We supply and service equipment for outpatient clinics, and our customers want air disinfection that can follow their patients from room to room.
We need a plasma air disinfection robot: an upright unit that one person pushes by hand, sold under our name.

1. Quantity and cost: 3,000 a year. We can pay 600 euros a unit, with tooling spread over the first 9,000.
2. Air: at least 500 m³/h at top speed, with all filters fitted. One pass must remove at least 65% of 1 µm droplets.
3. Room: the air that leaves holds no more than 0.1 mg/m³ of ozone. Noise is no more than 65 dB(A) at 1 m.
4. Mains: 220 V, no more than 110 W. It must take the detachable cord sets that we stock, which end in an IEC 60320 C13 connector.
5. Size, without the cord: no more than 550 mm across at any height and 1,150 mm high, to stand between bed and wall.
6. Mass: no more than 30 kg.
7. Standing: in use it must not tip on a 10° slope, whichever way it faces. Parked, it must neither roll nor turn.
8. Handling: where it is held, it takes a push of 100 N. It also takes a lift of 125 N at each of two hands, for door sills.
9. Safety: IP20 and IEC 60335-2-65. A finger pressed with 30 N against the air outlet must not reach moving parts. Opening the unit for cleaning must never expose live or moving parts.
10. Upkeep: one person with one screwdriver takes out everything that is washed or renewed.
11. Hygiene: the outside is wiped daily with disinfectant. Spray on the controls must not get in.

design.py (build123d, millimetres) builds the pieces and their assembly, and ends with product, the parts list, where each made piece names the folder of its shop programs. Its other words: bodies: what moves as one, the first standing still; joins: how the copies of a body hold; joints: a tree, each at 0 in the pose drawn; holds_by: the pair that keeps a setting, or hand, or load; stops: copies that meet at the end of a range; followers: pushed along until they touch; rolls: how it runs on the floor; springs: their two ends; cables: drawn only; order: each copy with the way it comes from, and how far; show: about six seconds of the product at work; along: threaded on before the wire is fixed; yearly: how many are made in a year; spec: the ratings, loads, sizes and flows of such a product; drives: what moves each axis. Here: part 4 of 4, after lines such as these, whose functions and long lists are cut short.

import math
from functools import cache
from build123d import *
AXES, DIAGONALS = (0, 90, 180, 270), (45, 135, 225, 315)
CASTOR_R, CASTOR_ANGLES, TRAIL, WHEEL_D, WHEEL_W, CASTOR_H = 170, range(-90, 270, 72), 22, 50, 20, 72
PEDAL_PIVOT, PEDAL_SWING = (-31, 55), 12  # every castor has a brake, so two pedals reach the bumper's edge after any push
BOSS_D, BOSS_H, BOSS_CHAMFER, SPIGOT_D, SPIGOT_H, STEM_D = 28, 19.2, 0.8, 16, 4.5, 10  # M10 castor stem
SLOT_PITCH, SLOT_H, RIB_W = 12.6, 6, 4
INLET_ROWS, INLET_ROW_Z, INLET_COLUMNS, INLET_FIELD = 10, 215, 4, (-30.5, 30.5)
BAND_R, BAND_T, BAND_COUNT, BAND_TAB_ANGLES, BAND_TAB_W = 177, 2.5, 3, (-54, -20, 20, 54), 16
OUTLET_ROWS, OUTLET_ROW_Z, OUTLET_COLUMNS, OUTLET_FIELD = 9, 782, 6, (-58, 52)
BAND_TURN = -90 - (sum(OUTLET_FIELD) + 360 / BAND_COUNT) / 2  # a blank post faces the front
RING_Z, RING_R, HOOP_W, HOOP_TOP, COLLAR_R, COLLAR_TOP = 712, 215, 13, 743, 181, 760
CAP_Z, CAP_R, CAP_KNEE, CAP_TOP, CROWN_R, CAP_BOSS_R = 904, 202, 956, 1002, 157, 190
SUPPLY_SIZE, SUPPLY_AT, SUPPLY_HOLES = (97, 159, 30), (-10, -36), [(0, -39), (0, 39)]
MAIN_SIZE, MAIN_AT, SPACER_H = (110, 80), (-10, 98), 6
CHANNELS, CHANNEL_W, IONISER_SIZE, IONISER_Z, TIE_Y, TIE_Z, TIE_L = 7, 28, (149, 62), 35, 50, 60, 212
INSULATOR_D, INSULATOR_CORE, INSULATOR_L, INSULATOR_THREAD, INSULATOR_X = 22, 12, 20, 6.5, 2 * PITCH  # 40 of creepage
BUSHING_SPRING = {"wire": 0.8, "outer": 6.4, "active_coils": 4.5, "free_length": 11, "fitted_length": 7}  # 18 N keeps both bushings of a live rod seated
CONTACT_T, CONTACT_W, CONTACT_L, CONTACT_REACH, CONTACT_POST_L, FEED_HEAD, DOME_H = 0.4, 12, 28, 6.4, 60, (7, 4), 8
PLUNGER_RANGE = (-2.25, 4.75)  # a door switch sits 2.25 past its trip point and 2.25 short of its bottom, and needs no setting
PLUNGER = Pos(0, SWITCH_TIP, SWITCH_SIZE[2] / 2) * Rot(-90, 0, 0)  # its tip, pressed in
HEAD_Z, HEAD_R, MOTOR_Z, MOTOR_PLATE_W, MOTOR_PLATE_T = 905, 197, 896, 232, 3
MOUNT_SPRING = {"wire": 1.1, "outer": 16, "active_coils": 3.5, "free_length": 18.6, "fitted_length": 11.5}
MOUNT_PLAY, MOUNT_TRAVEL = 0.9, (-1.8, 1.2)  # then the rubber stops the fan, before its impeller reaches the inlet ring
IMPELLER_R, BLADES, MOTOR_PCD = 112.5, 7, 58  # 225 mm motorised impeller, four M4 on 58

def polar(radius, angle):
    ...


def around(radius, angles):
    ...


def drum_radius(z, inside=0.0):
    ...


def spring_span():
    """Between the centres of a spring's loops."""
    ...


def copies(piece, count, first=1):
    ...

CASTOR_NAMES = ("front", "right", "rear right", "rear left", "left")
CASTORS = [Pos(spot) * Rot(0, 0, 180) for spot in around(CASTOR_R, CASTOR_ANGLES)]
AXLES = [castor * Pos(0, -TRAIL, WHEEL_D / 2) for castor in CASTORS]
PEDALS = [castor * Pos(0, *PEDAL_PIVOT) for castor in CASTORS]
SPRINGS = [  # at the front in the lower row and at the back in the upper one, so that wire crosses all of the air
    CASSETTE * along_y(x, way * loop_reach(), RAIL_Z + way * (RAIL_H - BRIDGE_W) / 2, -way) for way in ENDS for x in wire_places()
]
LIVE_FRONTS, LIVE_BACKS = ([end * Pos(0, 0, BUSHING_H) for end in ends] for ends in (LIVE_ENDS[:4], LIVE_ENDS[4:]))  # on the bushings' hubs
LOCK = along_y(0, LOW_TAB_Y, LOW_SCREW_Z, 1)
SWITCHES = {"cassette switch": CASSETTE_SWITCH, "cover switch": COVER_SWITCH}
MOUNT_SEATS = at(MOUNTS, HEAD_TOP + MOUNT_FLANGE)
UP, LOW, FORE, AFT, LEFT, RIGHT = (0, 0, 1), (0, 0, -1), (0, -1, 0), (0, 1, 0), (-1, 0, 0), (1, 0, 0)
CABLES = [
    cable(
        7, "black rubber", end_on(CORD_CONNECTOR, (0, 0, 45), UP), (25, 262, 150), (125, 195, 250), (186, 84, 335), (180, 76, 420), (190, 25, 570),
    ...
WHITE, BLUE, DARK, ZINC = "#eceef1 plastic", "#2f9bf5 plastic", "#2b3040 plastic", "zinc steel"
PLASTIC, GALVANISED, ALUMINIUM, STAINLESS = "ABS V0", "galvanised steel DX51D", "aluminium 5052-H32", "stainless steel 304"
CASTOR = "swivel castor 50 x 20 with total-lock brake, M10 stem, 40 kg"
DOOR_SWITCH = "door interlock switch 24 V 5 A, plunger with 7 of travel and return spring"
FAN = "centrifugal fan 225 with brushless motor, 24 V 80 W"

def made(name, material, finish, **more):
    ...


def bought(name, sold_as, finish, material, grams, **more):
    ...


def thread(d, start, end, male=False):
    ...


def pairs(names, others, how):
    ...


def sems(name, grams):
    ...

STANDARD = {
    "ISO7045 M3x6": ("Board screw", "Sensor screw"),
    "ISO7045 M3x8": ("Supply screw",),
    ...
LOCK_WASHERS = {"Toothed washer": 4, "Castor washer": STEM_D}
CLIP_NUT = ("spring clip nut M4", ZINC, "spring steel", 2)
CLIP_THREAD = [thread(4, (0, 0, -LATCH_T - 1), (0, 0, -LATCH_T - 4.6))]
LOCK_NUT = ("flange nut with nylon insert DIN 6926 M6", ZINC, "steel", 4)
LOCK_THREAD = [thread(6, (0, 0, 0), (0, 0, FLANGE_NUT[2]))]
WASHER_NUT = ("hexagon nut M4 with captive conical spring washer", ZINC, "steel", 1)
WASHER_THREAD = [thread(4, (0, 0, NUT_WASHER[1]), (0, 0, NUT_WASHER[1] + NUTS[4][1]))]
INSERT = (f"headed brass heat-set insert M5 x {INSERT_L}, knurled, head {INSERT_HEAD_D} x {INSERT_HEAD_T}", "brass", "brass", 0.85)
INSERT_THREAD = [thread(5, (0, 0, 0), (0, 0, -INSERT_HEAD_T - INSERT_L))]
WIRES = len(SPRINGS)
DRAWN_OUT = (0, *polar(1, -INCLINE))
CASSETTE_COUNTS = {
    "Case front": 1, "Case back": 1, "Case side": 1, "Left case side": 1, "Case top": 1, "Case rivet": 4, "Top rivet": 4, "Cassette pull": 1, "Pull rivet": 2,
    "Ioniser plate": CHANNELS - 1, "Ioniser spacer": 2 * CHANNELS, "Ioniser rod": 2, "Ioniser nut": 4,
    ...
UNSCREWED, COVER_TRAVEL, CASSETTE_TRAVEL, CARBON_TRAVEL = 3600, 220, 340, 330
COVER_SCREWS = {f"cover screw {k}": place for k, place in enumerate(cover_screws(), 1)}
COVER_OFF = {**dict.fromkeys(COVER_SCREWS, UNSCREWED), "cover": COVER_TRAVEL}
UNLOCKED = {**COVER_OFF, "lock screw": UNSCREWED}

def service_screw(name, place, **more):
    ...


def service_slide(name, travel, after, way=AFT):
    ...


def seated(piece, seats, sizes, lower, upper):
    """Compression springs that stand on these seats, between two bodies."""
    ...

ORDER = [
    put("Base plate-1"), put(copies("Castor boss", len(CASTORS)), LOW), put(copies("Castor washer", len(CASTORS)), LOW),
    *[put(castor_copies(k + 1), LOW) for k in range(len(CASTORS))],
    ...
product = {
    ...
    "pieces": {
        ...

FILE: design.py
        **made("Mount spring", STAINLESS, "stainless steel"),
        **made("Rubber mount", "silicone", "black rubber"),  # 70 Shore A
        **made("Cassette gasket", "foam", "black rubber"),  # soft EPDM sponge, 10 kPa at a quarter, faced with a slip film
        **made("Filter gasket", "foam", "black rubber"),
        **made("Prefilter", "foam", "black rubber"),  # open cells, washable
        **made("Prefilter frame", PLASTIC, DARK),
        **made("Inlet grille", PLASTIC, DARK),
        **made("Outlet grille", PLASTIC, DARK),
        **made("Bumper", PLASTIC, WHITE),
        **made("Drum", PLASTIC, WHITE),
        **made("Front shell", PLASTIC, WHITE),
        **made("Service cover", PLASTIC, WHITE),
        **made("Ring handle", PLASTIC, BLUE),
        **made("Cap", PLASTIC, WHITE),
        **made("Console", PLASTIC, WHITE),
        **made("Keypad", "silicone", "#c4dcf6 plastic"),  # 70 Shore A
        **made("Overlay", "PET", "#5fb2f8 plastic"),
        **made("Panel film", "PET", "clear"),
        **made("Name plate", "PET", BLUE),
        **made("Notice", "PET", "#f5c518 plastic"),
        **made("Main board", "FR4", "green plastic"),
        **made("Display board", "FR4", "green plastic"),
        **bought("Castor stem", CASTOR, "blackened steel", "steel", 75, threads=[thread(STEM_D, (0, 0, CASTOR_H), (0, 0, CASTOR_H + 15), True)]),
        **bought("Castor fork", CASTOR, "blackened steel", "steel", 80),
        **bought("Castor axle", CASTOR, ZINC, "steel", 12),
        **bought("Castor wheel", CASTOR, "#30343c rubber", "rubber", 40),
        **bought("Castor pedal", CASTOR, "blackened steel", "steel", 20),
        **bought("Fan stator", FAN, "aluminium", "aluminium", 950, threads=[thread(4, (x, y, 0), (x, y, -8)) for x, y in around(MOTOR_PCD / 2, DIAGONALS)]),
        **bought("Fan rotor", FAN, "light grey plastic", "PA6-GF30", 950),
        **bought("Spring cap", "nylon shoulder washer 18 x 3, shoulder 13.6, bore 7.2", "white plastic", "PA6", 0.5),
        **bought("Rod cap", "silicone end cap 8.7 x 20, wall 1.5", "red rubber", "silicone", 1),
        **bought("Top rivet", "aluminium blind rivet ISO 15977 3 x 6", "aluminium", "aluminium", 0.3),
        **bought("Power supply", "enclosed power supply 220 V to 24 V 150 W", "aluminium", "aluminium", 480, threads=[thread(3, (x, y, 0), (x, y, 4)) for x, y in SUPPLY_HOLES]),
        **bought("High-voltage module", "potted high-voltage module 24 V to 8 kV and 4 kV, 15 W, with bleed resistors", "black plastic", "epoxy", 190),
        **bought("Mains inlet", "IEC C14 inlet 250 V with switch and fuse T 2 A", "black plastic", "PA6", 30),
        **bought("Cord connector", "mains cord set 250 V 10 A, C13 connector", "black plastic", "PVC", 25),
        **bought("Mains plug", "three-pin mains plug 250 V 10 A", "black plastic", "PVC", 40),
        **bought("Interlock switch", DOOR_SWITCH, "black plastic", "PBT", 9),
        **bought("Switch plunger", DOOR_SWITCH, "red plastic", "PBT", 0.5),
        **bought("Air sensor", "particle, temperature and humidity sensor 5 V, with two lugs", "#3a78b8 plastic", "ABS", 36),
        **bought("Display", "backlit LCD module with cover glass, 5 V", "#8097f5 plastic", "glass", 40),
        **bought(
            "Insulator", "ribbed ceramic standoff insulator 22 x 20, M4 both ends", "white plastic", "ceramic", 10,
            threads=[thread(4, (0, 0, 0), (0, 0, INSULATOR_THREAD)), thread(4, (0, 0, INSULATOR_L), (0, 0, INSULATOR_L - INSULATOR_THREAD))],
        ),
        **bought("Discharge wire", "tungsten ionising wire 0.2 with crimped hook and eye", "stainless steel", "tungsten", 0.2),
        **bought("Tension spring", "stainless extension spring 0.4 x 3.6, free length 12", "stainless steel", "stainless spring steel 301", 0.2),
        **bought("Ioniser spacer", "round aluminium spacer 7 x 28 for M4", "aluminium", "aluminium", 1.9),
        **bought("Collector spacer", "round aluminium spacer 7 x 9 for M4", "aluminium", "aluminium", 0.6),
        **bought(
            "Contact post", f"hexagon spacer M4 x {CONTACT_POST_L}, male and female", "brass", "brass", 21,
            threads=[thread(4, (0, 0, 0), (0, 0, -6), True), thread(4, (0, 0, CONTACT_POST_L), (0, 0, CONTACT_POST_L - 10))],
        ),
        **bought("Carbon filter", "honeycomb filter panel of activated carbon and ozone catalyst 204 x 214 x 30, with pull strap", "black plastic", "carbon", 600),
        **bought("Box grommet", "silicone grommet 19 in 24, grip 1", "black rubber", "silicone", 1),
        **bought("Floor grommet", "split silicone grommet 12 in 24, grip 1.5", "black rubber", "silicone", 2),
        **bought("Deck grommet", "silicone grommet 12 in 16, grip 2", "black rubber", "silicone", 1),
        **bought("Trunk grommet", "silicone grommet 19 in 24, grip 2", "black rubber", "silicone", 1),
        **bought("Head grommet", "silicone grommet 19 in 24, grip 1.5", "black rubber", "silicone", 1),
        **bought("Fan plug", "keyed four-way in-line connector 5 A with push-in clip", "black plastic", "PA6", 4),
        **bought("Foam tape", "self-adhesive EPDM foam tape 10 x 4", "black rubber", "foam", 3),
        **bought("Floor tape", "self-adhesive EPDM foam tape 6 x 5", "black rubber", "foam", 4),
        **bought("Sealant bead", "silane-modified polymer sealant, white", WHITE, "rubber", 2),
        **bought("Clip nut", *CLIP_NUT, threads=CLIP_THREAD),
        **bought("Outlet clip nut", *CLIP_NUT, threads=CLIP_THREAD),
        **bought("Handle nut", *LOCK_NUT, threads=LOCK_THREAD),
        **bought("Pillar nut", *LOCK_NUT, threads=LOCK_THREAD),
        **bought("Stack nut", *WASHER_NUT, threads=WASHER_THREAD),
        **bought("Bond nut", *WASHER_NUT, threads=WASHER_THREAD),
        **bought("Bumper insert", *INSERT, threads=INSERT_THREAD),
        **bought("Cap insert", *INSERT, threads=INSERT_THREAD),
        **sems("Foot screw", 3), **sems("Deck screw", 3), **sems("Motor screw", 2), **sems("Mount screw", 5),
        **bought("Board spacer", "hexagon spacer M3 x 6, male and female", "brass", "brass", 1, threads=[thread(3, (0, 0, 0), (0, 0, -5), True), thread(3, (0, 0, SPACER_H), (0, 0, 0.8))]),
        **bought("Ring terminal", "crimp ring terminal M4", "tin", "copper", 1),
        **{name: {"bought": f"toothed lock washer DIN 6798 M{d}", "finish": ZINC, "material": "spring steel"} for name, d in LOCK_WASHERS.items()},
        **{name: {"bought": size} for size, names in STANDARD.items() for name in names},
    },
    "bodies": {
        "frame": ["Base plate-1"],
        "fan motor": ["Motor plate-1", "Fan stator-1", *[name for piece in ("Motor screw", "Mount standoff", "Spring cap", "Mount screw") for name in copies(piece, 4)]],
        "impeller": ["Fan rotor-1"],
        "cover": ["Service cover-1", "Foam tape-2"],
        **{name: [f"Cover screw-{k}"] for k, name in enumerate(COVER_SCREWS, 1)},
        "cassette": [name for piece, count in CASSETTE_COUNTS.items() for name in copies(piece, count)],
        "carbon panel": ["Carbon filter-1", "Filter gasket-1"],
        "lock screw": ["Lock screw-1"],
        **{name: [f"Switch plunger-{k}"] for k, name in enumerate(SWITCHES, 1)},
        **{f"{name} fork": [f"Castor fork-{k}", f"Castor axle-{k}"] for k, name in enumerate(CASTOR_NAMES, 1)},
        **{f"{name} wheel": [f"Castor wheel-{k}"] for k, name in enumerate(CASTOR_NAMES, 1)},
        **{f"{name} pedal": [f"Castor pedal-{k}"] for k, name in enumerate(CASTOR_NAMES, 1)},
    },
    "joins": [
        *pairs(copies("Castor boss", len(CASTORS)), "Base plate-1", "weld"),  # MIG fillet all round
        # Nuts, standoffs and studs are self-clinching: the sheet flows into an undercut under the press
        *pairs(copies("Deck nut", 4) + copies("Cover nut", 2) + ["Bond stud-1"], "Reactor deck-1", "press"),
        *pairs(copies("Switch standoff", 4) + copies("Module standoff", 2) + copies("Cassette stop", 2) + copies("Lead cover nut", 2), "Reactor deck-1", "press"),
        *pairs(copies("Deck nut", 4, 5) + copies("Cover nut", 2, 3) + copies("Deck stud", 10) + copies("Inlet ring stud", 4), "Fan deck-1", "press"),
        *pairs(copies("Lid nut", 6), "Electrical box-1", "press"),
        *pairs(copies("Sensor nut", 2), "Chamber floor-1", "press"),
        *pairs(copies("Mount standoff", 4), "Motor plate-1", "press"),
        # The brass inserts are knurled and melted in with a hot punch
        *pairs(copies("Bumper insert", 4), "Bumper-1", "press"),
        *pairs(copies("Cap insert", 4), "Cap-1", "press"),
        *pairs(copies("Box grommet", 2), "Electrical box-1", "snap"),
        *pairs(copies("Floor grommet", 2), "Chamber floor-1", "snap"),
        *pairs(copies("Deck grommet", 2) + copies("Trunk grommet", 2), ["Reactor deck-1"] * 3 + ["Fan deck-1"], "snap"),
        *pairs(copies("Head grommet", 2) + copies("Rubber mount", 4) + ["Fan plug-1"], "Head plate-1", "snap"),
        *pairs(copies("Rod cap", 4), copies("Bushing", 4, 6), "press"),
        *pairs(["Trunk grommet-2", "Head grommet-1"], "Conduit-1", "press"),  # pushed in by hand and held by the silicone's grip
        *pairs(copies("Inlet grille", 4), "Drum-1", "snap"),  # once the screw is out, the ramped barb lets go to a pull of 4 to 5 N at the slots
        *pairs(copies("Prefilter frame", 4), copies("Inlet grille", 4), "snap"),
        *pairs(copies("Clip nut", 4), "Drum-1", "clamp"),
        *pairs(copies("Outlet clip nut", BAND_COUNT), copies("Outlet grille", BAND_COUNT), "clamp"),
        *pairs(copies("Discharge wire", WIRES), ["Cross rail-2"] * CHANNELS + ["Cross rail-1"] * CHANNELS, "linked"),
        *pairs(copies("Discharge wire", WIRES), copies("Tension spring", WIRES), "linked"),
        ["Mains inlet-1", "Electrical box-1", "snap"],
        ["Cord connector-1", "Mains inlet-1", "press"],  # plugged in and held by its contacts
        ["Console-1", "Cap-1", "snap"],
        # Tapes, gaskets and films are self-adhesive
        *pairs(copies("Foam tape", 2), ["Front shell-1", "Service cover-1"], "glue"),
        ["Cassette gasket-1", "Filter tray-1", "glue"],
        ["Floor tape-1", "Chamber floor-1", "glue"],
        ["Filter gasket-1", "Carbon filter-1", "glue"],
        ["Name plate-1", "Front shell-1", "glue"],
        ["Notice-1", "Cap-1", "glue"],
        *pairs(["Sealant bead-1"] * 2, ["Cap-1", "Console-1"], "glue"),
        ["Overlay-1", "Console-1", "glue"],
        ["Panel film-1", "Overlay-1", "glue"],
        ["Display-1", "Display board-1", "solder"],
    ],
    "joints": [
        {"name": "fan suspension", "type": "slide", "on": "frame", "moves": "fan motor", "at": [0, 0, HEAD_Z], "axis": UP, "range": list(MOUNT_TRAVEL)},
        {"name": "fan", "type": "hinge", "on": "fan motor", "moves": "impeller", "at": [0, 0, MOTOR_Z - 40], "axis": UP},
        *[{"name": f"{name} swivel", "type": "hinge", "on": "frame", "moves": f"{name} fork", "at": list((place * Pos(0, 0, 59)).position), "axis": UP} for name, place in zip(CASTOR_NAMES, CASTORS)],
        *[{"name": f"{name} wheel", "type": "hinge", "on": f"{name} fork", "moves": f"{name} wheel", "at": list(place.position), "axis": RIGHT} for name, place in zip(CASTOR_NAMES, AXLES)],
        *[
            {"name": f"{name} brake", "type": "hinge", "on": f"{name} fork", "moves": f"{name} pedal", "at": list(place.position), "axis": list(Plane(place).x_dir), "range": [0, PEDAL_SWING], "holds_by": [f"Castor pedal-{k}", f"Castor fork-{k}"]}
            for k, (name, place) in enumerate(zip(CASTOR_NAMES, PEDALS), 1)
        ],
        *[service_screw(name, place) for name, place in COVER_SCREWS.items()],
        service_slide("cover", COVER_TRAVEL, dict.fromkeys(COVER_SCREWS, UNSCREWED)),
        service_screw("lock screw", LOCK, after=COVER_OFF),
        service_slide("cassette", CASSETTE_TRAVEL, UNLOCKED, DRAWN_OUT),
        service_slide("carbon panel", CARBON_TRAVEL, {**UNLOCKED, "cassette": CASSETTE_TRAVEL}),
        *[{"name": name, "type": "slide", "on": "frame", "moves": name, "at": list((place * PLUNGER).position), "axis": AFT, "range": list(PLUNGER_RANGE)} for name, place in SWITCHES.items()],
    ],
    "followers": [
        {"joint": "cassette switch", "between": ["Switch plunger-1", "Case front-1"], "toward": 1},
        {"joint": "cover switch", "between": ["Switch plunger-2", "Service cover-1"], "toward": 1},
    ],
    "stops": [
        {"joint": "cassette", "at": 0, "between": ["Case front-1", "Cassette stop-1"]},
        {"joint": "fan suspension", "at": MOUNT_TRAVEL[0], "between": ["Spring cap-1", "Rubber mount-1"]},
        {"joint": "fan suspension", "at": MOUNT_TRAVEL[1], "between": ["Motor plate-1", "Rubber mount-1"]},
    ] + [
        {"joint": f"{name} brake", "at": angle, "between": [f"Castor pedal-{k}", f"Castor {part}-{k}"]}
        for k, name in enumerate(CASTOR_NAMES, 1) for angle, part in ((0, "fork"), (PEDAL_SWING, "wheel"))
    ],
    "springs": seated("Mount spring", MOUNT_SEATS, MOUNT_SPRING, "frame", "fan motor") + seated("Bushing spring", LIVE_BACKS, BUSHING_SPRING, "cassette", "cassette") + [
        {"copy": name, "from": ["cassette", list(place.position)], "to": ["cassette", list((place * Pos(0, 0, spring_span())).position)]}
        for name, place in zip(copies("Tension spring", WIRES), SPRINGS)
    ],
    "drives": [{"joint": "fan", "by": ["Fan stator-1", "Fan rotor-1"], "rated": 0.23, "peak": 0.3, "speed": 2500 * 6}],
    "rolls": {"along": AFT, "wheels": [[f"{name} wheel", f"Castor wheel-{k}"] for k, name in enumerate(CASTOR_NAMES, 1)]},
    "cables": CABLES,
    "order": ORDER,
    "show": [
        {"move": {f"{name} swivel": 60 for name in CASTOR_NAMES}, "seconds": 0.5},
        {"move": {f"{name} swivel": 0 for name in CASTOR_NAMES}, "seconds": 0.5},
        {"move": {"roll": 500}, "seconds": 2},
        {"move": {"rear left brake": PEDAL_SWING, "rear right brake": PEDAL_SWING}, "seconds": 0.5},
        {"light": True, "seconds": 0.5},
        {"move": {"fan": 2160}, "seconds": 2.5, "steady": True},
    ],
    "spec": {
        "grams": 25000,
        "size": [2 * RING_R, None, CAP_TOP],
        "volts": 220,
        "watts": 110,
        "ip": 20,
        "flows": [{"of": "air", "bar": 0.002, "in": [*polar(drum_radius(INLET_ROW_Z, 1.5), 52), INLET_ROW_Z], "out": [*polar(BAND_R - 1, BAND_TURN + 6), OUTLET_ROW_Z + 4 * SLOT_PITCH]}],
        "loads": [
            {"on": "Ring handle-1", "newtons": 100, "way": AFT, "at": [0, -RING_R, HOOP_TOP - 10]},
            {"on": "Ring handle-1", "newtons": 125, "way": UP, "at": [*polar(RING_R - 1, DIAGONALS[0]), RING_Z]},  # each hand, lifting it over a sill
            {"on": "Outlet grille-1", "newtons": 30, "way": [*polar(-1, BAND_TURN + 56), 0], "at": [*polar(BAND_R, BAND_TURN + 56), 820]},  # a finger beside a seam
        ],
    },
}
